We keep hearing from people in small flats who do half an hour of email or bills at home and don't want a desk in the living room. I'd like a small two-door cabinet for them, sold flat-packed. It should look like an ordinary cabinet when shut and give them a place to use a keyboard when open. Think 10,000 a year, at about €95 to make, boxed. We're a normal furniture works: panel and solid-wood machining, presses, a paint line, some upholstery. Around us are the usual suppliers of fittings, castings, mouldings, bent metal, glass and foam.

It has to go under a window sill at 930 mm, in a 1,100 mm gap, and stick out no more than 600 mm from the wall, handles included. Skirting boards are up to 18 mm thick. Assembled, it should stay under 55 kg so two people can shift it. The keyboard is up to 450 x 150 mm and 40 mm high, with a 250 x 180 mm mouse mat beside it. Allow 8 kg there, forearms included. Each half must take lever-arch files standing up (320 high, 290 deep), 12 kg to a level. A screen and printer, 20 kg, will sit on top for years, and now and then the total up there will be 60 kg. Mains plugs up to 50 mm across have to get through from the wall, both to the keyboard and to the files.

It lives in heated rooms, but floors get mopped. Expect daily use for ten years. A 25 kg child hanging on an open door must not pull it over. Buyers put it together with hand tools, and we can put a key in the box. The only drilling we can ask for is in their own wall.

---

**What has to share 930 mm of height**

From the ground up I need clearance for the mop, files, a keyboard and a top that carries 60 kg. I put the floor panel's upper face at 102 mm, give the files a 595 mm high space, then a 15 mm rail, a 105 mm opening for the keyboard and a 25 mm top. That makes 842 mm with pads. The inside is 868 mm wide, and an 18 mm divider splits it into two bays of 425 mm. Outside, the top is 1,000 x 500 mm.

Each bay gets one loose shelf with three heights, 64 mm apart. At the highest there is 366 mm beneath it, enough for a 320 mm file. The shelf is 15 mm thick and sags about 0.3 mm under 12 kg.

**Hiding a keyboard behind a 100 mm front**

A drawer is the obvious answer, but its front would stand 45 mm above the board, just where the wrists go. A fall-front that is itself the work surface would have to be about 200 mm high. That takes 100 mm from the bays and hangs the keyboard and forearms on its hinges. So I separate the jobs: a 97.5 mm flap drops out of the way, and a tray slides out over it.

The tray board is 813 x 385 mm, so the 700 mm of keyboard and mat fit side by side. It runs on two bought ball slides with 260 mm of travel. The top overhangs the tray's front edge by 54 mm when the tray is home, which leaves 206 mm in the open when it is out; the mat needs 180. Full-extension slides would show more board at a higher price, and nothing in the brief needs it. Wooden runners would be cheaper still, but I don't trust them for ten years of daily use. The tray weighs about 4 kg, so with 8 kg on it the pair carries 12 of its rated 20 kg.

The flap hangs on two cup hinges that stop it at 95 degrees. A rail on its inner face then lies 6 mm under the tray board and backs it up if the slides give. There is no stay and no tray handle; the tray is drawn by the rounded noses of its sides. It must be home before the flap can shut.

**The top's free front edge**

The top rests on the sides and on a deep back rail, but its front edge spans the flap opening unsupported. Ignoring the back rail, 60 kg spread over 868 mm of 500 x 25 mm MDF gives 5 x 589 x 868³ / (384 x 3,000 x 651,000) = 2.6 mm. With 18 mm board it would be 6.9 mm. The flap's inner corner rises 0.3 mm as it starts to open, so I leave 5 mm above it instead of the 2.5 mm used round the other fronts. The top's overhang hides the difference.

MDF creeps to roughly three times its first sag. Counting the back rail's help, I estimate 1.6 mm for 20 kg left for years and 1.7 mm more for another 40 kg on the front half. That is 3.3 mm. The top's own 8 kg over the opening adds 1.6 x 8 / 20 = 0.6 mm, which makes 3.9 mm. A 4 mm gap would leave only 3.7 mm for it and the flap would bind; 5 mm leaves 4.7 mm. These estimates spread the load, though. One gathered at the middle of the front edge, or a flap set high on its hinges, could use up the 0.8 mm to spare. That has to be worked out before the gap is fixed, and the top still needs a loaded test.

**Standing on a mopped floor**

Full-depth board sides would be simplest, but their cut edges would stand in the wet. Instead each side is a 15 mm MDF panel glued between two 50 mm square pine posts. At the sides only pine and felt pads reach down; the lowest MDF is 66 mm up.

The floor panel is 15 mm thick, with a 25 mm rail along each long edge. Without a prop, the divider's share of the shelves and 12 kg on each side would sink it about 1.7 mm at once and some 5 mm with creep, twice the gap round the doors. A pine leg with a screw foot goes under the middle.

**Keeping it square, and upright**

A 3 mm back sits 4 mm deep in grooves in the posts and both back rails, so the closed frame traps it. The upper back rail is 200 mm deep, with cams 150 mm apart at each end. It has a 65 x 85 mm arch for plugs to the tray. The back has a 150 x 70 mm slot behind the divider that serves both bays.

A door opened to 95 degrees reaches 400 mm in front of the feet. A 25 kg child at its edge gives 245 N x 0.40 m = 98 N m, and I estimate the empty cabinet's own weight resists with only about 95 when the tray and both doors are open. It has to be tied. Two 220 N nylon ties at 753 mm add 2 x 220 x 0.753 = 331 N m. They span 22 mm to the wall, which clears the skirting. Plain ties would have to be cut whenever a plug is added, so I pay slightly more for ones of the same strength with a release tab. Each keeps a 35 mm tail, which ends 12 mm outside the post, for drawing it tight again.

**Boards, doors and cost**

€95 rules out solid wood panels. Chipboard is lighter and cheaper than MDF, but the design is full of grooved and chamfered edges that must take paint, so I use MDF, painted white. Most boards are 15 mm. Going to 18 mm would add about 5 kg and use up nearly all the weight allowance.

The panels are sawn, routed and bored. Blind holes leave 3 mm or more of board, and the arch's lower corners keep a cutter's 5 mm radius. Rails are ripped to one section along their length. Posts are crosscut from square stock, with round-ended stopped grooves in the rear pair.

A plain 15 mm door would weigh 2.8 kg. A frame of 45 mm members round a 4 mm panel weighs 1.4 kg, and the glued panel keeps it square. Its hinges sit symmetrically, so one door serves both sides, turned end for end.

At three knobs and six stops a cabinet, tooling pays. The knob is die-cast zinc, nickel-plated and tapped M4; the stop is moulded ABS. The stops on the two faces of the divider are staggered in height, because their screws reach 9.5 mm in from each side and the divider is only 18 mm thick. The pads are blanked from self-adhesive felt.

**Joints and order of assembly**

Forty bought cams pull the boards together, with 6 x 30 mm dowels to align most of them. The floor's holes are symmetric about its middle, so it fits either way round.

We glue the side frames, doors and top. The buyer then:

1. joins the rails to the floor and adds the leg, the divider and the two flat rails over it;
2. fits the left side and upper back rail, slides in the back and closes with the right side;
3. adds the stops and the flap, then the top, turning its cams through the open flap;
4. builds the tray and pushes it in, then fits the shelves;
5. fits the back's clips and the tie brackets, ties the cabinet to the wall and only then hangs the doors.

**Check against the brief**

- Height 930: met, 842 mm. Width 1,100: met, 1,000 mm.
- Depth 600: met, 527 mm from wall to knob. Skirting 18: met, 22 mm behind the posts and 19 behind the back's lowest clips.
- Mass 55 kg: met by calculation, about 49 kg (57.6 l of MDF at 0.75, 8.3 l of pine at 0.5, 2 kg of fittings).
- Keyboard and mat: met, 813 mm wide, 206 mm in the open, 49 mm high under an unloaded top and 45 mm with 3.9 mm of sag, for a 40 mm keyboard.
- 8 kg on the tray: within the slides' rating; sag at full reach to be tested.
- Files: met on one level in each bay, 366 mm high and 444 mm deep. 12 kg a level: met by calculation.
- 60 kg on top, 20 kg for years: not shown yet. A spread load sags 3.9 mm where the flap leaves 4.7 mm; the worst placing is to be worked out, and tested under load.
- Plugs: met for the files, if they go through before the cabinet is tied to the wall. For the keyboard the tray must come right out first, because a 50 mm plug won't pass the 31 mm gap over its back.
- Child on a door: the ties have ample margin. The door's hinge screws and the buyer's wall fixing are to be tested.
- Mopped floors: the MDF stands clear; the felt pads and post ends are to be tested.
- Ten years of daily use: to be tested.
- Hand tools: met; only the wall is drilled.
- €95: not costed; parts, labour and box must be priced before release. The MDF, the single door design, the short slides and the flap without stays serve it.

Some weak spots stay open. The tray's surface is 767 mm up and there is little knee room, so this is meant for short jobs, not a working day; half an hour at it, on an ordinary chair, has yet to be tried. The flap is not for leaning on, and what its hinges bear when the tray sinks onto its rail is to be tested. An untied cabinet can tip, and a plug added later means undoing the ties. The buyer must fasten them before hanging the doors, and again after adding a plug. The instructions must say so, and whether we may rely on it is a question for you that I have no answer to yet. Whether a hand can work the release tabs and thread the ties again behind the posts, with only 50 mm free on each side of the top in a 1,100 mm gap, must still be tried. The fronts clear the posts and the sill by only about 1 mm as they swing, which must be tried with the chosen hinge.

design.py (build123d, millimetres) builds the pieces and their assembly, and ends with product, the parts list, where each made piece names the folder of its shop programs. Its other words: bodies: what moves as one, the first standing still; joins: how the copies of a body hold; joints: a tree, each at 0 in the pose drawn; after: joints that move first; flexible: thin and springy; stops: copies that meet at the end of a range; order: each copy with the way it comes from, and how far; show: about six seconds of the product at work; carries: the load of its use; yearly: how many are made in a year; spec: the ratings, loads, sizes and flows of such a product. Part 1 of 2:

FILE: design.py
"""Flat-pack hideaway cabinet: two framed doors, and a drop flap in front of a keyboard tray."""
from build123d import *


BOARD, THICK = 15, 25
TOP_W, TOP_D, TOP_BEHIND, BAND_W, BAND_BEVEL = 1000, 500, 2, 100, 4
SEAM, EASE = 0.5, 1.5  # chamfers at the seams of top and doors, and on the fronts' long outer edges; other edges are broken in sanding
POST, POST_H, POST_R = 50, 815, 1
PAD, PAD_T, PAD_R = 46, 2, 1
INSIDE, DEPTH = 868, 486  # between the posts, and over them
RECESS, GAP = 2, 2.5  # fronts behind the posts, and the gap round each
FLAP_HEAD = 5  # room for the top to sag
FLOOR_UP, RAIL_H = 100, 36
DIVIDER_T, DIVIDER_H = 18, 595
DIVIDER_D, FLAT_D, FLAT_BACK = 458, 98, 22  # the rear flat rail lies FLAT_BACK from the back
LOW_BACK_H, UPPER_H = 62, 200  # back rails
ARCH_W, ARCH_H, CABLE_W, CABLE_H = 65, 85, 150, 70  # cable openings
ARCH_R = 5  # the arch's lower corners keep the cutter's radius
BACK_T, BACK_IN, GROOVE_W, GROOVE_DEEP = 3, 4, 3.5, 4.8
LEG_H = 70  # centre leg
SHELF_D, SHELF_PLAY, SHELF_PITCH = 430, 1, 64

# Fronts and tray
STILE = 45  # the door's rails are as wide as its stiles
PANEL_T, TENON, SLOT_W, SLOT_PLAY = 4, 8, 4.2, 0.5  # the doors' panel, stub tenons and groove, whose play the glue fills
FLAP_RAIL_L, FLAP_RAIL_H, FLAP_RAIL_T, FLAP_RAIL_UP = 790, 35, 18, 27  # on the open flap this rail lies close under the tray and backs it up
TRAY_D, TRAY_BOARD_D, TRAY_NOSE, TRAY_IN = 401, 385, 20, 41  # it is drawn out by its sides' noses, or by a hand laid on it
TRAY_UP, TRAY_EASE = 3, 1.5  # the board's height in its rim, which leaves wood under the bolts, and its wrist edge
KNOB_D, KNOB_H, KNOB_RIM, KNOB_FOOT, KNOB_NECK = 25, 20.5, 17, 18, 8
KNOB_TAP_DRILL, KNOB_BORE, KNOB_THREAD, KNOB_SINK = 3.3, 16, 10, 5  # M4 hole, thread and the screw's counterbore
STOP_L, STOP_W, STOP_H, STOP_BASE, STOP_WALL, STOP_RIB, STOP_PITCH, DRAFT = 28, 16, 12, 2.5, 2.5, 1.2, 16, 1

# Standard faces of the bought fittings
CAM_D, CAM_DEEP, CAM_B, CAM_TURN = 15, 12, 24, 180  # 15 mm cabinet cam for a 24 mm bolt
BOLT_HOLE, BOLT_BORE = 5, 8  # its bolt's thread in one board, and its shank in the next
DOWEL_D, DOWEL_L, FACE_DEEP, EDGE_DEEP = 6, 30, 12, 19  # 6 x 30 fluted dowel
SHORT_DOWEL_L, TOP_DOWEL_D, TOP_DOWEL_L = 20, 8, 40
CUP_D, CUP_DEEP, CUP_OUT, CUP_PITCH, CUP_SHIFT = 26, 11.5, 22, 38, 5  # 26 mm cup hinge, inset
PLATE_X, PLATE_PITCH, PLATE_T = [21, 45], 32, 3  # its four-screw plate, as high as the cup's flange; the height slots are drawn as holes
PIN_IN, PIN_OUT, OPEN = 7.6, 13, 95
SLIDE_L, SLIDE_H, SLIDE_T, TRAVEL = 350, 35, 12, 260  # 35 mm ball slide
SLIDE_GAP = SLIDE_T + 0.5  # between wall and tray; the slide fits 0.5 more or less
SLIDE_CX, SLIDE_DX, SLIDE_STEEL, SLIDE_TAB = [37, 165, 325], [35, 175, 315], 1.2, 8
BALL_ROWS = [(-14.8, 7.5), (14.8, 7.5)]
PIN_D, PIN_DEEP, LEDGE_UP, PEG_OUT, PEG_HOLE = 5, 10, 4.5, 9, 6  # 5 mm shelf support
RETAINER_IN, RETAINER_T = 14, 3  # offset clip for the back: its screw from the opening's edge, and its flange
BRACKET_H, BRACKET_EYE, TIE_W, TIE_T, TIE_TAIL, WALL_GAP = 8, 2.5, 4.8, 1.3, 35, 22  # anti-tip bracket, 4.8 mm releasable tie with the tail left on it, and room for a skirting board
NUT_HOLE, NUT_DEEP, NUT_H, NUT_T, NUT_PCD, NUT_SEAT = 8.5, 26, 10, 1.5, 17.5, 1.8  # M6 screw-on tee nut, and the height of its screws' heads
FOOT_H, FOOT_STUD, LOCK_NUT_H = 8, 25, 3  # low M6 levelling foot and its thin lock nut
LEG_SCREW_L, LEG_SCREW_HEAD = 50, 10  # 7 x 50 confirmat screw
JOINT_SCREW_L, FLAP_SCREW_L, FLAP_SCREW_SINK, SLIDE_SCREW_L, NUT_SCREW_L = 35, 25, 4, 12, 16
PILOT = {3: 2, 4: 2.8, 7: 5}  # by the wood screw's diameter

# Levels and planes
SIDES = (-1, 1)
WALL, FRONT, REAR = INSIDE / 2, -DEPTH / 2 + RECESS, DEPTH / 2
POST_X, POST_Y, SIDE_X, SIDE_D = WALL + POST / 2, REAR - POST / 2, WALL + BOARD / 2, DEPTH - 2 * POST
TOP_Y, SEAM_X, UNDER_TOP = REAR + TOP_BEHIND - TOP_D / 2, TOP_W / 2 - BAND_W, PAD_T + POST_H
FLOOR_Z = PAD_T + FLOOR_UP
LOW_Z, FLOOR_MID, UNDER_FLOOR = FLOOR_Z - RAIL_H, FLOOR_Z - BOARD / 2, FLOOR_Z - BOARD
FLOOR_D, FLOOR_Y, SIDE_H = REAR - FRONT - 2 * THICK, (FRONT + REAR) / 2, UNDER_TOP - LOW_Z
UNDER_FLAT, DOOR_Z = FLOOR_Z + DIVIDER_H, FLOOR_Z + DIVIDER_H / 2
SILL_Z, FLAT_Y = UNDER_FLAT + BOARD, {-1: FRONT + FLAT_D / 2, 1: REAR - FLAT_BACK - FLAT_D / 2}
BACK_Y, BACK_FROM, BACK_TO = REAR - THICK / 2, LOW_Z + LOW_BACK_H, UNDER_TOP - UPPER_H
BACK_H, BACK_Z = BACK_TO - BACK_FROM + 2 * BACK_IN, (BACK_FROM + BACK_TO) / 2
GROOVE_L = BACK_TO - BACK_FROM + 2 * GROOVE_DEEP
BACK_FACE = BACK_Y - GROOVE_W / 2 + BACK_T  # the retainers hold the back against the grooves' front flanks
BAY, BAY_X = (INSIDE - DIVIDER_T) / 2, (INSIDE + DIVIDER_T) / 4
DOOR_W, DOOR_H, DOOR_Y, DOOR_BACK = BAY - 2 * GAP, DIVIDER_H - 2 * GAP, FRONT + BOARD / 2, FRONT + BOARD
FLAP_W, FLAP_H = INSIDE - 2 * GAP, UNDER_TOP - FLAP_HEAD - SILL_Z - GAP
FLAP_Z = SILL_Z + GAP + FLAP_H / 2
SLIDE_Z, TRAY_FRONT, TRAY_W = UNDER_TOP - 50, -REAR + TRAY_IN, INSIDE - 2 * SLIDE_GAP - 2 * BOARD
TRAY_Z, TRAY_REAR = SLIDE_Z - SLIDE_H / 2, TRAY_FRONT + TRAY_D
TRAY_Y, TRAY_MID = TRAY_REAR - BOARD - TRAY_BOARD_D / 2, TRAY_Z + TRAY_UP + BOARD / 2

# Where each board's middle stands; -1 is left or front, 1 right or rear
TOP_AT = Pos(0, TOP_Y, UNDER_TOP + THICK / 2)
BAND_AT = {s: TOP_AT * Rot(0, 0, 90 - 90 * s) * Pos(SEAM_X + BAND_W / 2, 0) for s in SIDES}
POST_AT = {(s, f): Pos(s * POST_X, f * POST_Y, PAD_T + POST_H / 2) for s in SIDES for f in SIDES}
GROOVE_AT = (0, BACK_Y - POST_Y, BACK_Z - PAD_T - POST_H / 2)  # on a rear post
SIDE_AT = {s: Pos(s * SIDE_X, 0, LOW_Z + SIDE_H / 2) for s in SIDES}
STRIP_AT = [Pos(s * (SIDE_X + BOARD), 0, z) for s in SIDES for z in (LOW_Z + RAIL_H / 2, UNDER_TOP - RAIL_H / 2)]
FLOOR_AT = Pos(0, FLOOR_Y, FLOOR_MID)
LOW_FRONT_AT = Pos(0, FRONT + THICK / 2, LOW_Z + RAIL_H / 2)
LOW_BACK_AT = Pos(0, BACK_Y, LOW_Z + LOW_BACK_H / 2)
UPPER_AT = Pos(0, BACK_Y, UNDER_TOP - UPPER_H / 2)
DIVIDER_AT = Pos(0, FRONT + DIVIDER_D / 2, DOOR_Z)
FLAT_AT = {f: Pos(0, FLAT_Y[f], UNDER_FLAT + BOARD / 2) for f in SIDES}
LEG_AT = Pos(0, FLOOR_Y, UNDER_FLOOR - LEG_H / 2)
SHELF_AT = [Pos(s * BAY_X, 0, DOOR_Z + LEDGE_UP + BOARD / 2) for s in SIDES]
DOOR_AT = [Pos(s * BAY_X, DOOR_Y, DOOR_Z) * Rot(0, 90 + 90 * s, 0) for s in SIDES]  # one door, turned end for end
HINGE_STILE_AT = [door * Pos((STILE - DOOR_W) / 2, 0) for door in DOOR_AT]
KNOB_STILE_AT = [door * Pos((DOOR_W - STILE) / 2, 0) for door in DOOR_AT]
DOOR_RAIL_AT = [door * Rot(0, turn, 0) * Pos(0, 0, (STILE - DOOR_H) / 2) for door in DOOR_AT for turn in (0, 180)]
FLAP_AT = Pos(0, DOOR_Y, FLAP_Z)
FLAP_RAIL_AT = Pos(0, DOOR_BACK + FLAP_RAIL_T / 2, FLAP_Z + FLAP_RAIL_UP)
TRAY_AT = Pos(0, TRAY_Y, TRAY_MID)
TRAY_BACK_AT = Pos(0, TRAY_REAR - BOARD / 2, TRAY_Z + RAIL_H / 2)
TRAY_SIDE_AT = {s: Pos(s * (TRAY_W + BOARD) / 2, TRAY_FRONT + TRAY_D / 2, TRAY_Z + RAIL_H / 2) for s in SIDES}

X, Y, Z = Vector(1, 0, 0), Vector(0, 1, 0), Vector(0, 0, 1)


def pair(offset, middle=0):
    return [middle - offset, middle + offset]


def seats(x, y, z, out, face=None):
    """A pattern of fittings on a board: their z points out of it, their x toward `face`, from where a cam is turned."""
    xs, ys, zs = (v if isinstance(v, list) else [v] for v in (x, y, z))
    return [Location(Plane((i, j, k), x_dir=face, z_dir=out)) for i in xs for j in ys for k in zs]


def each(places, *offsets):
    return [place * offset for place in places for offset in offsets]


def both(*patterns):
    return [place for pattern in patterns for s in SIDES for place in pattern[s]]


# Cam and dowel joints; the floor's holes are symmetric about its middle, so that it fits either way round
FLOOR_EDGE_CAMS = {f: seats(pair(112) + pair(336), FLOOR_Y + f * FLOOR_D / 2, FLOOR_MID, -f * Y, -Z) for f in SIDES}
FLOOR_EDGE_DOWELS = {f: seats(pair(272), FLOOR_Y + f * FLOOR_D / 2, FLOOR_MID, -f * Y) for f in SIDES}
FLOOR_END_CAMS = {s: seats(s * WALL, pair(176, FLOOR_Y), FLOOR_MID, -s * X, -Z) for s in SIDES}
FLOOR_END_DOWELS = {s: seats(s * WALL, pair(112, FLOOR_Y), FLOOR_MID, -s * X) for s in SIDES}
LOW_CAMS = {s: [p for f in SIDES for p in seats(s * WALL, FLOOR_Y + f * (FLOOR_D + BOARD) / 2, LOW_Z + 11.5, -s * X, -f * Y)] for s in SIDES}
LOW_DOWELS = {s: seats(s * WALL, FRONT + THICK / 2, LOW_Z + 27, -s * X) + seats(s * WALL, BACK_Y, LOW_Z + 44, -s * X) for s in SIDES}
FLAT_CAMS = {s: seats(s * WALL, pair(32, FLAT_Y[-1]) + pair(32, FLAT_Y[1]), UNDER_FLAT + BOARD / 2, -s * X, -Z) for s in SIDES}
UPPER_CAMS = {s: seats(s * WALL, BACK_Y, pair(75, UPPER_AT.position.Z), -s * X, -Y) for s in SIDES}
UPPER_DOWELS = {s: seats(s * WALL, BACK_Y, pair(43, UPPER_AT.position.Z), -s * X) for s in SIDES}
SIDE_CAMS = {s: FLOOR_END_CAMS[s] + LOW_CAMS[s] + FLAT_CAMS[s] + UPPER_CAMS[s] for s in SIDES}
SIDE_DOWELS = {s: FLOOR_END_DOWELS[s] + LOW_DOWELS[s] + UPPER_DOWELS[s] for s in SIDES}
DIVIDER_CAMS = {f: seats((BOARD - DIVIDER_T) / 2, FLAT_Y[f] + f * 16, UNDER_FLAT, -Z, -X) for f in SIDES}
DIVIDER_DOWELS = {f: seats(0, FLAT_Y[f] - f * 16, UNDER_FLAT, -Z) for f in SIDES}
DIVIDER_FOOT_DOWELS = seats(0, pair(96, FLOOR_Y), FLOOR_Z, Z)
BAND_CAMS = {s: seats(s * SIDE_X, pair(160, TOP_Y), UNDER_TOP, -Z, -s * X) for s in SIDES}
BAND_DOWELS = {s: seats(s * SIDE_X, pair(128, TOP_Y), UNDER_TOP, -Z) for s in SIDES}
TOP_CAMS = seats(pair(224), BACK_Y, UNDER_TOP, -Z, -Y)
TRAY_CAMS = {s: seats(s * TRAY_W / 2, pair(144, TRAY_Y), TRAY_MID, -s * X, -Z) for s in SIDES}
TRAY_DOWELS = {s: seats(s * TRAY_W / 2, pair(96, TRAY_Y) + [TRAY_REAR - BOARD / 2], TRAY_MID, -s * X) for s in SIDES}
TRAY_BACK_DOWELS = seats(pair(160), TRAY_REAR - BOARD, TRAY_MID, -Y)
FLAP_DOWELS = seats(pair(224), DOOR_BACK, FLAP_RAIL_AT.position.Z, Y)
FRAME_DOWELS = {(s, f): seats(s * SIDE_X, f * SIDE_D / 2, [LOW_Z + up for up in (66, 366, 666)], -f * Y) for s, f in POST_AT}
SEAM_DOWELS = {s: seats(s * SEAM_X, pair(64, TOP_Y) + pair(192, TOP_Y), TOP_AT.position.Z, -s * X) for s in SIDES}
CAM_ON_BOLT = Pos(BOARD / 2, 0, CAM_B) * Rot(0, 90, 0)

# Screws that join boards, placed by their heads
LEG_SCREWS = seats(0, pair(12, FLOOR_Y), FLOOR_Z, Z)
DIVIDER_SCREWS = seats(0, pair(144, FLOOR_Y), UNDER_FLOOR, -Z)
TRAY_BACK_SCREWS = seats([0] + pair(320), TRAY_REAR, TRAY_MID, Y)
TRAY_SIDE_SCREWS = {s: seats(s * (WALL - SLIDE_GAP), TRAY_REAR - BOARD / 2, TRAY_Z + 26, s * X) for s in SIDES}
FLAP_SCREWS = seats(pair(112) + pair(336), DOOR_BACK + FLAP_RAIL_T - FLAP_SCREW_SINK, FLAP_RAIL_AT.position.Z, Y)

# Fittings and their screws, on the wood's face; the flap is front 0, the doors -1 and 1
KNOBS = {s: seats(s * (DIVIDER_T / 2 + GAP + STILE / 2), FRONT, DOOR_Z if s else FLAP_Z, -Y) for s in (-1, 0, 1)}
KNOB_SCREWS = {s: each(KNOBS[s], Pos(0, 0, -BOARD) * Rot(180, 0, 0)) for s in KNOBS}
HINGES = {s: seats(s * WALL, DOOR_BACK, pair(DOOR_H / 2 - 100, DOOR_Z), -s * X, Y) for s in SIDES}
HINGES[0] = seats(pair(320), DOOR_BACK, SILL_Z, Z, Y)
CUPS = {s: each(HINGES[s], Pos(0, 0, CUP_OUT) * Rot(0, 90, 0)) for s in HINGES}
CUP_SCREWS = {s: each(CUPS[s], *[Pos(-CUP_SHIFT, y) for y in pair(CUP_PITCH / 2)]) for s in HINGES}
PLATE_SCREWS = {s: each(HINGES[s], *[Pos(x, y) for x in PLATE_X for y in pair(PLATE_PITCH / 2)]) for s in HINGES}
STOP_SPREAD = {-1: 240, 1: 208}  # staggered, so that screws from both sides of the divider don't meet
DOOR_STOPS = {s: seats(s * DIVIDER_T / 2, DOOR_BACK + STOP_W / 2, pair(STOP_SPREAD[s], DOOR_Z), s * X, Z) for s in SIDES}
FLAP_STOPS = {s: seats(s * WALL, DOOR_BACK + STOP_W / 2, UNDER_TOP - 17, -s * X, Z) for s in SIDES}
STOP_HOLES = [Pos(x, 0) for x in pair(STOP_PITCH / 2)]
SLIDES = {s: seats(s * WALL, TRAY_FRONT, SLIDE_Z, -s * X, -Y) for s in SIDES}
SLIDE_SCREWS = {s: each(SLIDES[s], *[Pos(-x, 0) for x in SLIDE_CX]) for s in SIDES}
RUNNER_SCREWS = {s: each(SLIDES[s], *[Pos(-x, 0, SLIDE_GAP) * Rot(180, 0, 0) for x in SLIDE_DX]) for s in SIDES}
PIN_Y = pair(SIDE_D / 2 + 10)
SUPPORTS = {s: [p for x, d in ((WALL, -s), (DIVIDER_T / 2, s)) for p in seats(s * x, PIN_Y, DOOR_Z, d * X, d * Y)] for s in SIDES}
PIN_HOLES = {s: each(SUPPORTS[s], *[Pos(0, k * SHELF_PITCH) for k in (-1, 0, 1)]) for s in SIDES}
RETAINERS = [p for s in SIDES for p in seats(s * (WALL + RETAINER_IN), REAR, pair(128, BACK_Z), Y, -s * X)]
RETAINERS += seats(pair(192), REAR, BACK_FROM - RETAINER_IN, Y, Z)
BRACKETS = {s: seats(s * (WALL + 15), REAR, UNDER_TOP - 64, Y, s * Z) for s in SIDES}  # for the wall ties
WALL_BRACKETS = each(both(BRACKETS), Pos(0, 0, WALL_GAP) * Rot(180, 0, 0))  # the buyer fixes these with screws and plugs that suit the wall
BRACKET_HOLES = [Pos(x, 0) for x in pair(16)]
FOOT_NUT = seats(0, FLOOR_Y, UNDER_FLOOR - LEG_H, -Z)
NUT_HOLES = list(PolarLocations(NUT_PCD / 2, 3))
NUT_SCREWS = each(FOOT_NUT, *NUT_HOLES)


def drill(places, d, depth=None):
    """Each board takes those holes of a pattern that fall on it."""
    with Locations(*places):
        Hole(d / 2, depth)


def bolt_holes(cams, dowels=()):
    """The face side of a joint."""
    drill(cams, BOLT_HOLE, FACE_DEEP)
    if dowels:
        drill(dowels, DOWEL_D, FACE_DEEP)


def cam_holes(cams, dowels=()):
    """The edge side of a joint."""
    drill(each(cams, CAM_ON_BOLT), CAM_D, CAM_DEEP)
    drill(cams, BOLT_BORE, CAM_B)
    if dowels:
        drill(dowels, DOWEL_D, EDGE_DEEP)


def screw_holes(places, d, head=None):
    with Locations(*places):
        CounterSinkHole(d / 2 + 0.25, head / 2 if head else d, THICK, 90)


def hinge_holes(front):
    drill(CUPS[front], CUP_D, CUP_DEEP)
    drill(CUP_SCREWS[front], PILOT[4], FACE_DEEP)


def knob_hole(front):
    drill(KNOB_SCREWS[front], 4.5)
    drill(KNOB_SCREWS[front], 9, KNOB_SINK)


def make_top_panel():
    with BuildPart() as top:
        Box(2 * SEAM_X, TOP_D, THICK)
        chamfer(top.edges(), SEAM)
        with Locations(TOP_AT.inverse()):
            bolt_holes(TOP_CAMS)
            drill(both(SEAM_DOWELS), TOP_DOWEL_D, TOP_DOWEL_L / 2 + 1)
    return top.part


def make_top_band():
    with BuildPart() as band:
        Box(BAND_W, TOP_D, THICK)
        chamfer(band.edges(), SEAM)
        with BuildSketch(Plane.XZ) as section:
            Rectangle(BAND_W, THICK)
            chamfer(section.vertices().group_by(Axis.X)[-1], BAND_BEVEL)
        extrude(amount=TOP_D, both=True, mode=Mode.INTERSECT)
        with Locations(BAND_AT[1].inverse()):
            bolt_holes(BAND_CAMS[1], BAND_DOWELS[1])
            drill(SEAM_DOWELS[1], TOP_DOWEL_D, TOP_DOWEL_L / 2 + 1)
    return band.part


def post(s, f):
    with BuildPart() as part:
        Box(POST, POST, POST_H)
        fillet(part.edges().filter_by(Axis.Z), POST_R)
        if f > 0:
            with BuildSketch(Plane.YZ.offset(-s * POST / 2)):  # stopped groove for the back
                with Locations(GROOVE_AT[1:]):
                    SlotCenterToCenter(GROOVE_L, GROOVE_W, rotation=90)
            extrude(amount=s * GROOVE_DEEP, mode=Mode.SUBTRACT)
        with Locations(POST_AT[s, f].inverse()):
            bolt_holes(SIDE_CAMS[s], SIDE_DOWELS[s] + FRAME_DOWELS[s, f])
            drill(PIN_HOLES[s], PIN_D, PIN_DEEP)
            drill(PLATE_SCREWS[s] + each(BRACKETS[s], *BRACKET_HOLES), PILOT[4], FACE_DEEP)
            drill(RETAINERS + each(FLAP_STOPS[s], *STOP_HOLES), PILOT[3], FACE_DEEP)
    return part.part


def make_front_left_post():
    return post(-1, -1)


def make_front_right_post():
    return post(1, -1)


def make_rear_left_post():
    return post(-1, 1)


def make_rear_right_post():
    return post(1, 1)


def side_panel(s):
    with BuildPart() as panel:
        Box(BOARD, SIDE_D, SIDE_H)
        with Locations(SIDE_AT[s].inverse()):
            bolt_holes(SIDE_CAMS[s], FLOOR_END_DOWELS[s])
            cam_holes(BAND_CAMS[s], BAND_DOWELS[s] + FRAME_DOWELS[s, -1] + FRAME_DOWELS[s, 1])
            drill(PLATE_SCREWS[s] + SLIDE_SCREWS[s], PILOT[4], FACE_DEEP)
    return panel.part


def make_left_side_panel():
    return side_panel(-1)


def make_right_side_panel():
    return side_panel(1)


def make_side_strip():
    with BuildPart() as strip:
        Box(BOARD, SIDE_D, RAIL_H)
    return strip.part


def make_floor():
    with BuildPart() as floor:
        Box(INSIDE, FLOOR_D, BOARD)
        with Locations(FLOOR_AT.inverse()):
            cam_holes(both(FLOOR_EDGE_CAMS, FLOOR_END_CAMS), both(FLOOR_EDGE_DOWELS, FLOOR_END_DOWELS))
            drill(DIVIDER_FOOT_DOWELS, DOWEL_D, FACE_DEEP)
            screw_holes(DIVIDER_SCREWS, 4)
            screw_holes(LEG_SCREWS, 7, LEG_SCREW_HEAD)
    return floor.part

def make_lower_front_rail():
    with BuildPart() as rail:
        Box(INSIDE, THICK, RAIL_H)
        with Locations(LOW_FRONT_AT.inverse()):
            bolt_holes(FLOOR_EDGE_CAMS[-1], FLOOR_EDGE_DOWELS[-1])
            cam_holes(both(LOW_CAMS), both(LOW_DOWELS))
    return rail.part

def make_lower_back_rail():
    with BuildPart() as rail:
        Box(INSIDE, THICK, LOW_BACK_H)
        with Locations((0, 0, LOW_BACK_H / 2)):  # the back stands in this groove
            Box(INSIDE, GROOVE_W, 2 * BACK_IN, mode=Mode.SUBTRACT)
        with Locations(LOW_BACK_AT.inverse()):
            bolt_holes(FLOOR_EDGE_CAMS[1], FLOOR_EDGE_DOWELS[1])
            cam_holes(both(LOW_CAMS), both(LOW_DOWELS))
            drill(RETAINERS, PILOT[3], FACE_DEEP)
    return rail.part


def cable_arch():
    with BuildSketch() as arch:
        with Locations((0, SILL_Z - UPPER_AT.position.Z + ARCH_H - ARCH_W / 2)):
            Circle(ARCH_W / 2)
            Rectangle(ARCH_W, ARCH_H - ARCH_W / 2, align=(Align.CENTER, Align.MAX))
        fillet(arch.vertices().group_by(Axis.Y)[0], ARCH_R)
    return arch.sketch


def make_upper_back_rail():
    with BuildPart() as rail:
        Box(INSIDE, BOARD, UPPER_H)
        with Locations((0, 0, -UPPER_H / 2)):  # groove for the back
            Box(INSIDE, GROOVE_W, 2 * GROOVE_DEEP, mode=Mode.SUBTRACT)
        with BuildSketch(Plane.XZ):
            add(cable_arch())
        extrude(amount=BOARD, both=True, mode=Mode.SUBTRACT)
        with Locations(UPPER_AT.inverse()):
            cam_holes(both(UPPER_CAMS) + TOP_CAMS, both(UPPER_DOWELS))
    return rail.part


def make_back():
    with BuildPart() as back:
        with BuildSketch(Plane.XZ):
            Rectangle(INSIDE + 2 * BACK_IN, BACK_H)
            SlotOverall(CABLE_W, CABLE_H, mode=Mode.SUBTRACT)
        extrude(amount=BACK_T / 2, both=True)
    return back.part


def make_divider():
    with BuildPart() as divider:
        Box(DIVIDER_T, DIVIDER_D, DIVIDER_H)
        with Locations(DIVIDER_AT.inverse()):
            cam_holes(both(DIVIDER_CAMS), both(DIVIDER_DOWELS) + DIVIDER_FOOT_DOWELS)
            drill(DIVIDER_SCREWS, PILOT[4], JOINT_SCREW_L + 1)
            drill(PIN_HOLES[1], PIN_D, DIVIDER_T)
            drill(each(both(DOOR_STOPS), *STOP_HOLES), PILOT[3], FACE_DEEP)
    return divider.part


def flat_rail(f):
    with BuildPart() as rail:
        Box(INSIDE, FLAT_D, BOARD)
        with Locations(FLAT_AT[f].inverse()):
            cam_holes(both(FLAT_CAMS))
            bolt_holes(DIVIDER_CAMS[f], DIVIDER_DOWELS[f])
            if f < 0:
                drill(PLATE_SCREWS[0], PILOT[4], FACE_DEEP)
    return rail.part


def make_front_flat_rail():
    return flat_rail(-1)


def make_rear_flat_rail():
    return flat_rail(1)


def make_centre_leg():
    with BuildPart() as leg:
        Box(POST, POST, LEG_H)
        fillet(leg.edges().filter_by(Axis.Z), POST_R)
        with Locations(LEG_AT.inverse()):
            drill(LEG_SCREWS, PILOT[7], LEG_SCREW_L + 1)
            drill(FOOT_NUT, NUT_HOLE, NUT_DEEP)
            drill(NUT_SCREWS, PILOT[3], NUT_SCREW_L)
    return leg.part


def make_shelf():
    with BuildPart() as shelf:
        Box(BAY - 2 * SHELF_PLAY, SHELF_D, BOARD)
        drill(seats(pair(BAY / 2 - PEG_OUT), PIN_Y, -BOARD / 2, -Z), PEG_HOLE, PIN_DEEP)
    return shelf.part


def stile(inward):
    with BuildPart() as part:
        Box(STILE, BOARD, DOOR_H)
        outer, inner = part.edges().filter_by(Axis.Z).group_by(Axis.Y)[0].sort_by(Axis.X, reverse=inward < 0)
        chamfer(outer, EASE)
        chamfer(inner, SEAM)
        with Locations((inward * STILE / 2, 0)):  # groove for the panel and the rails' tenons
            Box(2 * TENON, SLOT_W, DOOR_H, mode=Mode.SUBTRACT)
    return part.part


def make_hinge_stile():
    with BuildPart() as part:
        add(stile(1))
        with Locations(HINGE_STILE_AT[0].inverse()):
            hinge_holes(-1)
    return part.part


def make_knob_stile():
    with BuildPart() as part:
        add(stile(-1))
        with Locations(KNOB_STILE_AT[0].inverse()):
            knob_hole(-1)
    return part.part


def make_door_rail():
    with BuildPart() as rail:
        Box(DOOR_W - 2 * STILE, BOARD, STILE)
        Box(DOOR_W - 2 * (STILE - TENON + SLOT_PLAY), PANEL_T, STILE)  # stub tenons
        with Locations((0, 0, STILE / 2)):  # groove for the panel
            Box(DOOR_W, SLOT_W, 2 * TENON, mode=Mode.SUBTRACT)
    return rail.part


def make_door_panel():
    margin = 2 * (STILE - TENON + SLOT_PLAY)
    with BuildPart() as panel:
        Box(DOOR_W - margin, PANEL_T, DOOR_H - margin)
    return panel.part


def make_flap():
    with BuildPart() as flap:
        Box(FLAP_W, BOARD, FLAP_H)
        chamfer(flap.edges().filter_by(Axis.X).group_by(Axis.Y)[0], EASE)
        with Locations(FLAP_AT.inverse()):
            hinge_holes(0)
            knob_hole(0)
            drill(FLAP_DOWELS, DOWEL_D, SHORT_DOWEL_L / 2 + 1)
            drill(FLAP_SCREWS, PILOT[4], FLAP_SCREW_L + 1)
    return flap.part


def make_flap_rail():
    with BuildPart() as rail:
        Box(FLAP_RAIL_L, FLAP_RAIL_T, FLAP_RAIL_H)
        with Locations(FLAP_RAIL_AT.inverse()):
            drill(FLAP_DOWELS, DOWEL_D, SHORT_DOWEL_L / 2 + 1)
            screw_holes(FLAP_SCREWS, 4)
    return rail.part


def make_tray_board():
    with BuildPart() as board:
        Box(TRAY_W, TRAY_BOARD_D, BOARD)
        chamfer(board.edges().filter_by(Axis.X).group_by(Axis.Y)[0], TRAY_EASE)
        with Locations(TRAY_AT.inverse()):
            cam_holes(both(TRAY_CAMS), both(TRAY_DOWELS) + TRAY_BACK_DOWELS)
            drill(TRAY_BACK_SCREWS, PILOT[4], JOINT_SCREW_L + 1)
    return board.part


def make_tray_back():
    with BuildPart() as back:
        Box(TRAY_W, BOARD, RAIL_H)
        with Locations(TRAY_BACK_AT.inverse()):
            drill(both(TRAY_DOWELS), DOWEL_D, EDGE_DEEP)
            drill(TRAY_BACK_DOWELS, DOWEL_D, FACE_DEEP)
            drill(both(TRAY_SIDE_SCREWS), PILOT[4], JOINT_SCREW_L + 1)
            screw_holes(TRAY_BACK_SCREWS, 4)
    return back.part


def tray_side(s):
    with BuildPart() as side:
        Box(BOARD, TRAY_D, RAIL_H)
        fillet(side.edges().filter_by(Axis.X).group_by(Axis.Z)[-1].sort_by(Axis.Y)[0], TRAY_NOSE)
        with Locations(TRAY_SIDE_AT[s].inverse()):
            bolt_holes(TRAY_CAMS[s], TRAY_DOWELS[s])
            drill(RUNNER_SCREWS[s], PILOT[4], FACE_DEEP)
            screw_holes(TRAY_SIDE_SCREWS[s], 4)
    return side.part


def make_left_tray_side():
    return tray_side(-1)


def make_right_tray_side():
    return tray_side(1)


def make_knob():
    foot, neck, head = KNOB_FOOT / 2, KNOB_NECK / 2, KNOB_D / 2
    with BuildPart() as knob:
        with BuildSketch(Plane.XZ) as section:
            with BuildLine():
                Polyline((0, KNOB_H), (0, 0), (foot, 0), (foot, 1.5), (foot - 2, 2), (foot - 2.5, 3), (neck, 3.5),
                         (neck, 12.5), (neck + 1.5, 13), (neck + 2, 14.5), (head, KNOB_RIM - 1), (head, KNOB_RIM + 1))
                TangentArc((0, KNOB_H), (head, KNOB_RIM + 1), tangent=(1, 0))
            make_face()
            fillet([v for v in section.vertices() if v.X in (neck, head)], 0.8)
        revolve(axis=Axis.Z)
        drill([Pos()], KNOB_TAP_DRILL, KNOB_BORE)
        drill([Pos()], 4, KNOB_THREAD)
    return knob.part


def make_stop():
    with BuildPart() as stop:
        with BuildSketch():
            Rectangle(STOP_L, STOP_W)
        extrude(amount=STOP_H, taper=DRAFT)
        with BuildSketch(Plane.XZ):  # gabled cheeks, one of which the door meets
            Polygon((-STOP_L / 2, 0), (STOP_L / 2, 0), (STOP_L / 2, STOP_BASE + 1), (STOP_WALL, STOP_H), (-STOP_WALL, STOP_H), (-STOP_L / 2, STOP_BASE + 1), align=None)
        extrude(amount=STOP_W, both=True, mode=Mode.INTERSECT)
        with BuildSketch(Plane.XY.offset(STOP_H)):  # cored on both sides of a cross rib
            with Locations(*[(x, 0) for x in pair(STOP_L / 2 + STOP_RIB / 2)]):
                RectangleRounded(STOP_L, STOP_W - 2 * STOP_WALL, 1.2)
        pockets = extrude(amount=STOP_BASE - STOP_H, taper=DRAFT, mode=Mode.PRIVATE)
        add([pocket.fillet(0.8, pocket.edges().group_by(Axis.Z)[0]) for pocket in pockets.solids()], mode=Mode.SUBTRACT)
        screw_holes(each(STOP_HOLES, Pos(0, 0, STOP_BASE)), 3)
    return stop.part


def make_pad():
    with BuildPart() as pad:
        with BuildSketch():
            RectangleRounded(PAD, PAD, PAD_R)
        extrude(amount=PAD_T)
    return pad.part


# Bought parts

def turned(*outline):
    """A round part from its (radius, z) outline, closed along the axis."""
    with BuildPart() as part:
        with BuildSketch(Plane.XZ):
            with BuildLine():
                Polyline((0, outline[0][1]), *outline, (0, outline[-1][1]), close=True)
            make_face()
        revolve(axis=Axis.Z)
    return part.part


def crossed(body, z, size):
    """The same with a cross recess at height z."""
    with BuildPart() as part:
        add(body)
        with Locations(Pos(0, 0, z), Pos(0, 0, z) * Rot(0, 0, 90)):
            Box(size, size / 5, size / 2, mode=Mode.SUBTRACT)
    return part.part


def make_wood_screw(d, length):
    return crossed(turned((0.04 * d, -length), (d / 2, 1.2 * d - length), (d / 2, -d / 2), (d, 0)), 0, d)


def make_slide_screw():
    return crossed(turned((0.2, -SLIDE_SCREW_L), (2, 3 - SLIDE_SCREW_L), (2, 0), (4, 0), (4, 1), (3, 1.8)), 1.8, 4)


def make_leg_screw():
    with BuildPart() as screw:
        add(turned((2.25, -LEG_SCREW_L), (3.5, 2 - LEG_SCREW_L), (3.5, 3.5 - LEG_SCREW_HEAD / 2), (LEG_SCREW_HEAD / 2, 0)))
        with BuildSketch():
            RegularPolygon(2, 6, major_radius=False)
        extrude(amount=-3.5, mode=Mode.SUBTRACT)
    return screw.part


def make_knob_screw():
    return crossed(turned((1.55, -18), (2, -17.5), (2, 0), (4, 0), (4, 1.4), (2.45, 3.1)), 3.1, 4)


def make_dowel(d, length):
    with BuildPart() as dowel:
        with BuildSketch():
            Circle(d / 2)
            with PolarLocations(d / 2, 12, 15):  # flutes
                Circle(d / 15, mode=Mode.SUBTRACT)
        extrude(amount=length / 2, both=True)
        add(turned((d / 2 - 1, -length / 2), (d, d / 2 + 1 - length / 2), (d, length / 2 - d / 2 - 1), (d / 2 - 1, length / 2)), mode=Mode.INTERSECT)
    return dowel.part


def make_cam_bolt():
    return crossed(turned((2, -11), (3.1, -9), (3.1, 0), (3.75, 0), (3.75, 1.5), (3, 1.5), (3, 15), (2, 16), (2, 19.9), (3.4, 20.4), (3.4, 21.6), (2.6, 22.4)), 22.4, 4)


def make_cam():
    height, axis, down = CAM_DEEP - 0.5, BOARD / 2, (Align.CENTER, Align.CENTER, Align.MAX)
    with BuildPart() as cam:
        add(crossed(turned((CAM_D / 2 - 0.1, -height), (CAM_D / 2 - 0.1, 0)), 0, 7.5))
        with Locations((1.1, 0, -3)):  # eccentric track that draws the bolt's head in
            Cylinder(5.35, height, align=down, mode=Mode.SUBTRACT)
        with BuildSketch(Plane.XZ):  # slot for the bolt's neck
            with Locations((CAM_D * 0.45, -axis)):
                Rectangle(CAM_D / 2, 4.6)
        revolve(axis=Axis.Z, revolution_arc=CAM_TURN + 55, mode=Mode.SUBTRACT)
        with Locations((CAM_D / 2, 0, 3.7 - axis)):  # mouth
            Box(CAM_D, 7.4, height, align=down, mode=Mode.SUBTRACT)
    return cam.part


def make_hinge_arm():
    """The hinge's fixed part: the arm, screwed on its plate."""
    middle, heel = sum(PLATE_X) / 2, [Vector(2.6, h).rotate(Axis.Z, OPEN - 90) for h in (3, 11)]
    with BuildPart() as arm:
        with BuildSketch():
            with Locations((middle, 0)):
                RectangleRounded(36, PLATE_PITCH + 14, 6)
        extrude(amount=PLATE_T)
        screw_holes([Pos(x, y, PLATE_T) for x in PLATE_X for y in pair(PLATE_PITCH / 2)], 4)
        with Locations((middle + 1, 0, PLATE_T + 6)):
            Box(46, 13, 12)
        fillet(arm.edges().filter_by(Axis.X).group_by(Axis.Z)[-1], 1.5)
        with Locations((middle - 13, 0, PLATE_T + 12), (middle + 12, 0, PLATE_T + 12)):  # screws for side and depth
            Cylinder(3.2, 1.6)
            Box(5, 1, 1.6, mode=Mode.SUBTRACT)
        with BuildSketch(Plane.XZ):  # cranked neck; the cup's wall meets its heel when the hinge is open
            with Locations((-PIN_IN, PIN_OUT)):
                Polygon((-2, 0), (2, 0), *heel, (11, 11), (20, -4), (20, 2), (13, 16), (-2, 16), align=None)
                Circle(2)
                Circle(1.03, mode=Mode.SUBTRACT)
        extrude(amount=4.8, both=True)
    return arm.part


def make_hinge_cup():
    deep, pin = CUP_DEEP - 1, CUP_OUT - PIN_OUT
    with BuildPart() as cup:
        with BuildSketch():  # raised flange, in which the screws' heads lie flush
            with Locations((-CUP_SHIFT, 0)):
                RectangleRounded(13, CUP_PITCH + 12, 3)
        extrude(amount=PLATE_T)
        screw_holes([Pos(-CUP_SHIFT, y, PLATE_T) for y in pair(CUP_PITCH / 2)], 4)
        add(turned((CUP_D / 2 - 0.2, -deep), (CUP_D / 2 - 0.2, 0), (CUP_D / 2 + 1.2, 0), (CUP_D / 2 + 1.2, 1.2)))
        with Locations((pin + 2.6, 0)):  # pocket for the neck
            Box(21, 10, 2 * deep - 1, align=(Align.MAX, Align.CENTER, Align.CENTER), mode=Mode.SUBTRACT)
        with Locations(Pos(pin, 0, -PIN_IN) * Rot(90, 0, 0)):
            Cylinder(1, 12)
    return cup.part


def slide_rail(height, web, lip, length):
    """A steel channel with tracks for two rows of balls."""
    with BuildPart() as rail:
        with BuildSketch(Plane.YZ):
            with Locations((0, (web + lip) / 2)):
                Rectangle(height, abs(lip - web))
            with Locations((0, lip)):
                Rectangle(height - 2 * SLIDE_STEEL, 2 * (abs(lip - web) - SLIDE_STEEL), mode=Mode.SUBTRACT)
            with Locations(*BALL_ROWS):
                Circle(2.05, mode=Mode.SUBTRACT)
        extrude(amount=-length)
    return rail.part


def make_cabinet_rail():
    with BuildPart() as rail:
        add(slide_rail(SLIDE_H, 0, SLIDE_T - 1, SLIDE_L))
        drill([Pos(-x, 0) for x in SLIDE_CX], 4.4)
        with BuildSketch(Plane.YZ):  # caged balls, drawn as bars
            with Locations(*BALL_ROWS):
                Circle(2.08)
        extrude(amount=TRAVEL - SLIDE_L)
        with Locations((1.5 - SLIDE_L, 0, 4)):  # rear buffer
            Box(3, SLIDE_H - 6, 8)
        with Locations((-SLIDE_TAB / 2, 0, 3.5)):  # front tab, which the catch meets
            Box(SLIDE_TAB, 8, 7)
    return rail.part


def make_tray_rail():
    with BuildPart() as rail:
        add(slide_rail(26.6, SLIDE_T, 4.5, SLIDE_L - 3))
        with Locations(*[(4 - x, 0, SLIDE_T) for x in SLIDE_DX]):
            Box(24, 13, 2 * SLIDE_STEEL, mode=Mode.SUBTRACT)
        with BuildSketch(Plane.XZ):  # the screws hold lanced tongues, which spring to suit the gap
            with Locations(*[(-x, 0) for x in SLIDE_DX]):
                Polygon((16, SLIDE_T), (7, SLIDE_GAP), (-7, SLIDE_GAP), (-7, SLIDE_GAP - SLIDE_STEEL), (7, SLIDE_GAP - SLIDE_STEEL), (16, SLIDE_T - SLIDE_STEEL), align=None)
        extrude(amount=5.5, both=True)
        drill([Pos(-x, 0) for x in SLIDE_DX], 4.4)
    return rail.part


def make_slide_catch():
    """A sprung leaf, fast at its front end. Its hook rides over the tab going in, and clears it when the leaf is pressed flat."""
    hook, web = -SLIDE_TAB - TRAVEL, SLIDE_T - SLIDE_STEEL
    with BuildPart() as catch:
        with BuildSketch(Plane.XZ):
            with Locations((hook, web)):
                Polygon((84, 0), (76, 0), (0, -2.6), (-10, -2.6), (-10, -3.6), (-1, -5.3), (0, -5.3), (0, -3.6), (76, -1), (84, -1), align=None)
        extrude(amount=4, both=True)
        with Locations((hook + 63, 0, web - 1.5)):  # finger pad, which stands in front of the post when the tray is out
            Box(14, 14, 1)
    return catch.part


def make_shelf_support():
    with BuildPart() as support:
        with BuildSketch(Plane.YZ):
            Polygon((LEDGE_UP, 0), (LEDGE_UP, 14), (LEDGE_UP - 2, 14), (LEDGE_UP - 5, 3), (LEDGE_UP - 14, 2), (LEDGE_UP - 14, 0), align=None)
        extrude(amount=6, both=True)
        add(turned((PIN_D / 2 - 0.5, -8), (PIN_D / 2, -7.5), (PIN_D / 2, 0)))
        with Locations(Pos(0, LEDGE_UP, PEG_OUT) * Rot(-90, 0, 0)):  # peg
            add(turned((2.25, 0), (2.25, 3), (1.25, 6)))
    return support.part

def make_retainer():
    """Screwed on from behind, it reaches round the frame's edge and holds the back."""
    with BuildPart() as retainer:
        with BuildSketch(Plane.XZ):
            with Locations((RETAINER_IN + 0.5, 0)):
                Polygon((-22, 0), (0, 0), (0, BACK_FACE - REAR), (4, BACK_FACE - REAR), (4, RETAINER_T), (-22, RETAINER_T), align=None)
        extrude(amount=7, both=True)
        screw_holes([Pos(0, 0, RETAINER_T)], 3)
    return retainer.part


def make_bracket():
    with BuildPart() as bracket:
        with BuildSketch():
            SlotOverall(48, 16)
        extrude(amount=PLATE_T)
        with Locations((0, 0, BRACKET_H / 2)):  # eye for the tie
            Box(14, 8, BRACKET_H)
        with Locations((0, 0, PLATE_T + BRACKET_EYE / 2)):
            Box(TIE_W + 2, 8, BRACKET_EYE, mode=Mode.SUBTRACT)
        screw_holes(each(BRACKET_HOLES, Pos(0, 0, PLATE_T)), 4)
    return bracket.part


def make_wall_tie():
    """Drawn shut through the eyes of two brackets. Its tail is cut to a length that a hand can draw tight again."""
    span = WALL_GAP - 2 * (PLATE_T + BRACKET_EYE)
    with BuildPart() as tie:
        with BuildSketch(Plane.YZ):
            RectangleRounded(10 + 2 * TIE_T, span + 2 * TIE_T, 1 + TIE_T)
            RectangleRounded(10, span, 1, mode=Mode.SUBTRACT)
        extrude(amount=TIE_W / 2, both=True)
        with Locations((0, 7.75 + TIE_T, 0)):  # ratchet head, towards the cabinet's outside
            Box(TIE_W + 3, 5.5, 6)
            Box(TIE_W + 0.6, 5.5, 3.6, mode=Mode.SUBTRACT)
        with Locations((0, 5 + TIE_T, 0)):  # tail, through the head's slot
            Box(TIE_W, 5.5 + TIE_TAIL, TIE_T, align=(Align.CENTER, Align.MIN, Align.CENTER))
        with Locations((0, 10.5 + TIE_T, 2.4)):  # release tab
            Box(TIE_W, 8, 1.2, align=(Align.CENTER, Align.MIN, Align.CENTER))
    return tie.part


def make_cam_cover():
    return turned((10, 0), (10, 0.4))


def make_foot_nut():
    """The flange carries the leg; three screws keep the nut from turning or dropping out."""
    with BuildPart() as nut:
        add(turned((4, NUT_T - NUT_H), (4, 0), (12.5, 0), (12.5, NUT_T)))
        with Locations(*each(NUT_HOLES, Pos(0, 0, NUT_T))):
            CounterSinkHole(1.75, 2.7, NUT_T, 90)
        drill([Pos()], 6)
    return nut.part


def make_lock_nut():
    with BuildPart() as nut:
        with BuildSketch():
            RegularPolygon(5, 6, major_radius=False)
            Circle(3, mode=Mode.SUBTRACT)
        extrude(amount=LOCK_NUT_H)
        add(turned((5, 0), (6, 0.8), (6, LOCK_NUT_H - 0.8), (5, LOCK_NUT_H)), mode=Mode.INTERSECT)
    return nut.part


def make_foot_stud():
    return turned((3, 3 - FOOT_H), (3, FOOT_STUD - 0.6), (2.4, FOOT_STUD))


def make_foot_base():
    with BuildPart() as base:
        add(turned((11.9, -FOOT_H), (12.5, 0.6 - FOOT_H), (12.5, 2 - FOOT_H), (11.5, 3 - FOOT_H)))
        with BuildSketch():
            RegularPolygon(6, 6, major_radius=False)
        extrude(amount=3 - FOOT_H)
        add(make_foot_stud(), mode=Mode.SUBTRACT)
    return base.part


# Where the copies of each fitting stand, in the order of their numbers
CAM_JOINTS = both(FLOOR_EDGE_CAMS, DIVIDER_CAMS, SIDE_CAMS, BAND_CAMS, TRAY_CAMS) + TOP_CAMS
GLUED_DOWELS = sum(FRAME_DOWELS.values(), [])
STOPS = both(DOOR_STOPS, FLAP_STOPS)
COVERS = each([UPPER_CAMS[s][0] for s in SIDES] + both(DIVIDER_CAMS), CAM_ON_BOLT)
PLACES = {
    "Cam bolt": CAM_JOINTS,
    "Dowel": both(FLOOR_EDGE_DOWELS, DIVIDER_DOWELS, SIDE_DOWELS, BAND_DOWELS, TRAY_DOWELS) + DIVIDER_FOOT_DOWELS + TRAY_BACK_DOWELS + GLUED_DOWELS,
    "Short dowel": FLAP_DOWELS,
    "Top dowel": both(SEAM_DOWELS),
    "Leg screw": LEG_SCREWS,
    "Joint screw": DIVIDER_SCREWS + TRAY_BACK_SCREWS + both(TRAY_SIDE_SCREWS),
    "Flap screw": FLAP_SCREWS,
    "Nut screw": NUT_SCREWS,
    "Fitting screw": sum([*CUP_SCREWS.values(), *PLATE_SCREWS.values()], []) + each(both(BRACKETS), *BRACKET_HOLES),
    "Slide screw": both(SLIDE_SCREWS, RUNNER_SCREWS),
    "Stop": STOPS,
    "Stop screw": each(STOPS, *STOP_HOLES),
    "Retainer": RETAINERS,
    "Retainer screw": RETAINERS,
    "Knob": sum(KNOBS.values(), []),
    "Knob screw": sum(KNOB_SCREWS.values(), []),
    "Hinge arm": sum(HINGES.values(), []),
    "Hinge cup": sum(CUPS.values(), []),
    "Shelf support": both(SUPPORTS),
    "Cam cover": COVERS,
}


def at(places, piece, offset=Location()):
    return [place * offset * piece for place in places]


if __name__ == "__main__":
    assembly = Compound(children=[
        TOP_AT * make_top_panel(),  # Top panel-1
        *at(BAND_AT.values(), make_top_band()),  # Top band
        POST_AT[-1, -1] * make_front_left_post(),  # Front left post-1
        POST_AT[1, -1] * make_front_right_post(),  # Front right post-1
        POST_AT[-1, 1] * make_rear_left_post(),  # Rear left post-1
        POST_AT[1, 1] * make_rear_right_post(),  # Rear right post-1
        SIDE_AT[-1] * make_left_side_panel(),  # Left side panel-1
        SIDE_AT[1] * make_right_side_panel(),  # Right side panel-1
        *at(STRIP_AT, make_side_strip()),  # Side strip
        *at(POST_AT.values(), make_pad(), Pos(0, 0, -POST_H / 2 - PAD_T)),  # Pad
        FLOOR_AT * make_floor(),  # Floor-1
        LOW_FRONT_AT * make_lower_front_rail(),  # Lower front rail-1
        LOW_BACK_AT * make_lower_back_rail(),  # Lower back rail-1
        UPPER_AT * make_upper_back_rail(),  # Upper back rail-1
        Pos(0, BACK_FACE - BACK_T / 2, BACK_Z) * make_back(),  # Back-1
        DIVIDER_AT * make_divider(),  # Divider-1
        FLAT_AT[-1] * make_front_flat_rail(),  # Front flat rail-1
        FLAT_AT[1] * make_rear_flat_rail(),  # Rear flat rail-1
        LEG_AT * make_centre_leg(),  # Centre leg-1
        *at(SHELF_AT, make_shelf()),  # Shelf
        *at(HINGE_STILE_AT, make_hinge_stile()),  # Hinge stile
        *at(KNOB_STILE_AT, make_knob_stile()),  # Knob stile
        *at(DOOR_RAIL_AT, make_door_rail()),  # Door rail
        *at(DOOR_AT, make_door_panel()),  # Door panel
        FLAP_AT * make_flap(),  # Flap-1
        FLAP_RAIL_AT * make_flap_rail(),  # Flap rail-1
        TRAY_AT * make_tray_board(),  # Tray board-1
        TRAY_BACK_AT * make_tray_back(),  # Tray back-1
        TRAY_SIDE_AT[-1] * make_left_tray_side(),  # Left tray side-1
        TRAY_SIDE_AT[1] * make_right_tray_side(),  # Right tray side-1
        *at(PLACES["Knob"], make_knob()),  # Knob
        *at(STOPS, make_stop()),  # Stop
        *at(CAM_JOINTS, make_cam_bolt()),  # Cam bolt
        *at(CAM_JOINTS, make_cam(), CAM_ON_BOLT * Rot(0, 0, -CAM_TURN)),  # Cam
        *at(COVERS, make_cam_cover()),  # Cam cover
        *at(PLACES["Dowel"], make_dowel(DOWEL_D, DOWEL_L), Pos(0, 0, EDGE_DEEP - DOWEL_L / 2)),  # Dowel
        *at(FLAP_DOWELS, make_dowel(DOWEL_D, SHORT_DOWEL_L)),  # Short dowel
        *at(PLACES["Top dowel"], make_dowel(TOP_DOWEL_D, TOP_DOWEL_L)),  # Top dowel
        *at(PLACES["Hinge arm"], make_hinge_arm()),  # Hinge arm
        *at(PLACES["Hinge cup"], make_hinge_cup()),  # Hinge cup
        *at(both(SLIDES), make_cabinet_rail()),  # Cabinet rail
        *at(both(SLIDES), make_tray_rail()),  # Tray rail
        *at(both(SLIDES), make_slide_catch()),  # Slide catch
        *at(PLACES["Shelf support"], make_shelf_support()),  # Shelf support
        *at(RETAINERS, make_retainer()),  # Retainer
        *at(both(BRACKETS) + WALL_BRACKETS, make_bracket()),  # Bracket
        *at(both(BRACKETS), make_wall_tie(), Pos(0, 0, WALL_GAP / 2)),  # Wall tie
        FOOT_NUT[0] * make_foot_nut(),  # Foot nut-1
        FOOT_NUT[0] * Pos(0, 0, NUT_T) * make_lock_nut(),  # Lock nut-1
        Pos(0, FLOOR_Y, FOOT_H) * make_foot_stud(),  # Foot stud-1
        Pos(0, FLOOR_Y, FOOT_H) * make_foot_base(),  # Foot base-1
        *at(NUT_SCREWS, make_wood_screw(3, NUT_SCREW_L), Pos(0, 0, NUT_SEAT)),  # Nut screw
        *at(LEG_SCREWS, make_leg_screw()),  # Leg screw
        *at(PLACES["Joint screw"], make_wood_screw(4, JOINT_SCREW_L)),  # Joint screw
        *at(FLAP_SCREWS, make_wood_screw(4, FLAP_SCREW_L)),  # Flap screw
        *at(PLACES["Fitting screw"], make_wood_screw(4, 14), Pos(0, 0, PLATE_T)),  # Fitting screw
        *at(PLACES["Slide screw"], make_slide_screw(), Pos(0, 0, SLIDE_STEEL)),  # Slide screw
        *at(PLACES["Stop screw"], make_wood_screw(3, 12), Pos(0, 0, STOP_BASE)),  # Stop screw
        *at(RETAINERS, make_wood_screw(3, 14), Pos(0, 0, RETAINER_T)),  # Retainer screw
        *at(PLACES["Knob screw"], make_knob_screw(), Pos(0, 0, -KNOB_SINK)),  # Knob screw
    ])


# Order of assembly, joins and joints

def named(piece, places):
    return [f"{piece}-{PLACES[piece].index(place) + 1}" for place in places]


def put(copies, way=None, travel=40):
    copies = [copies] if isinstance(copies, str) else copies
    return {"put": copies, "from": list(way), "travel": travel} if way is not None else {"put": copies}


def drive(piece, places, travel=40):
    """Fittings go in along their own axes."""
    return put(named(piece, places), places[0].z_axis.direction, travel)


def studs(cams, dowels):
    return [drive("Cam bolt", cams), drive("Dowel", dowels)]


def lock(joints, *way_in):
    """Each cam drops over its bolt's head and is turned half a turn."""
    cams = [(f"Cam-{CAM_JOINTS.index(joint) + 1}", (joint * CAM_ON_BOLT).z_axis) for joint in joints]
    return [{"put": [name], "turn": {"at": axis.position, "axis": axis.direction, "angle": CAM_TURN}, "path": [30 * axis.direction, *way_in]} for name, axis in cams]


def group(name, steps, way, travel=60):
    return [{"group": name, "steps": steps}, put("@" + name, way, travel)]


def moving(steps):
    """The copies that these steps put together, less the hinge arms, which stay on the body."""
    copies = [copy for step in steps for copy in step.get("put") or moving(step["steps"])]
    return [copy for copy in copies if not copy.startswith(("@", "Hinge arm"))]


def opened(front, steps):
    """These steps are done with that front open; it is shifted aside, not swung"""
    copies, shift = (moving(door_steps(front)), [front * BAY, -FLAP_H, 0]) if front else (moving(FLAP_STEPS), [0, -FLAP_H, -FLAP_H])
    return [{**step, "aside": {copy: shift for copy in copies}} if "put" in step else step for step in steps]


HAND, NUMBER = {-1: "left", 1: "right"}, {-1: 1, 1: 2}
POSTS = {(s, f): f"{'Front' if f < 0 else 'Rear'} {HAND[s]} post-1" for s, f in POST_AT}
PANELS = {s: f"{HAND[s].title()} side panel-1" for s in SIDES}
STRIPS = {s: [f"Side strip-{2 * NUMBER[s] - k}" for k in (0, 1)] for s in SIDES}
DOOR_RAILS = {s: [f"Door rail-{2 * NUMBER[s] - k}" for k in (1, 0)] for s in SIDES}


def side_steps(s):
    steps = [put(PANELS[s])]
    for f in SIDES:
        steps += [put(named("Dowel", FRAME_DOWELS[s, f]), f * Y), put(POSTS[s, f], f * Y)]
    return steps + [put(STRIPS[s], s * X), put(f"Cabinet rail-{NUMBER[s]}", -s * X), drive("Slide screw", SLIDE_SCREWS[s]),
                    *studs(SIDE_CAMS[s], SIDE_DOWELS[s])]


def hardware_steps(front):
    return [put(named("Hinge cup", CUPS[front]) + named("Hinge arm", HINGES[front]), Y), drive("Fitting screw", CUP_SCREWS[front]),
            drive("Knob screw", KNOB_SCREWS[front]), drive("Knob", KNOBS[front])]


def door_steps(s):
    n = NUMBER[s]
    return [put(f"Door panel-{n}"), put(DOOR_RAILS[s][0], s * Z), put(DOOR_RAILS[s][1], -s * Z),
            put(f"Hinge stile-{n}", s * X), put(f"Knob stile-{n}", -s * X), *hardware_steps(s)]


FLAP_STEPS = [put("Flap-1"), drive("Short dowel", FLAP_DOWELS), put("Flap rail-1", Y), drive("Flap screw", FLAP_SCREWS), *hardware_steps(0)]
TOP_STEPS = [put("Top panel-1")]
TRAY_STEPS = [put("Tray board-1"), put(named("Dowel", TRAY_BACK_DOWELS), Y), put("Tray back-1", Y), drive("Joint screw", TRAY_BACK_SCREWS)]
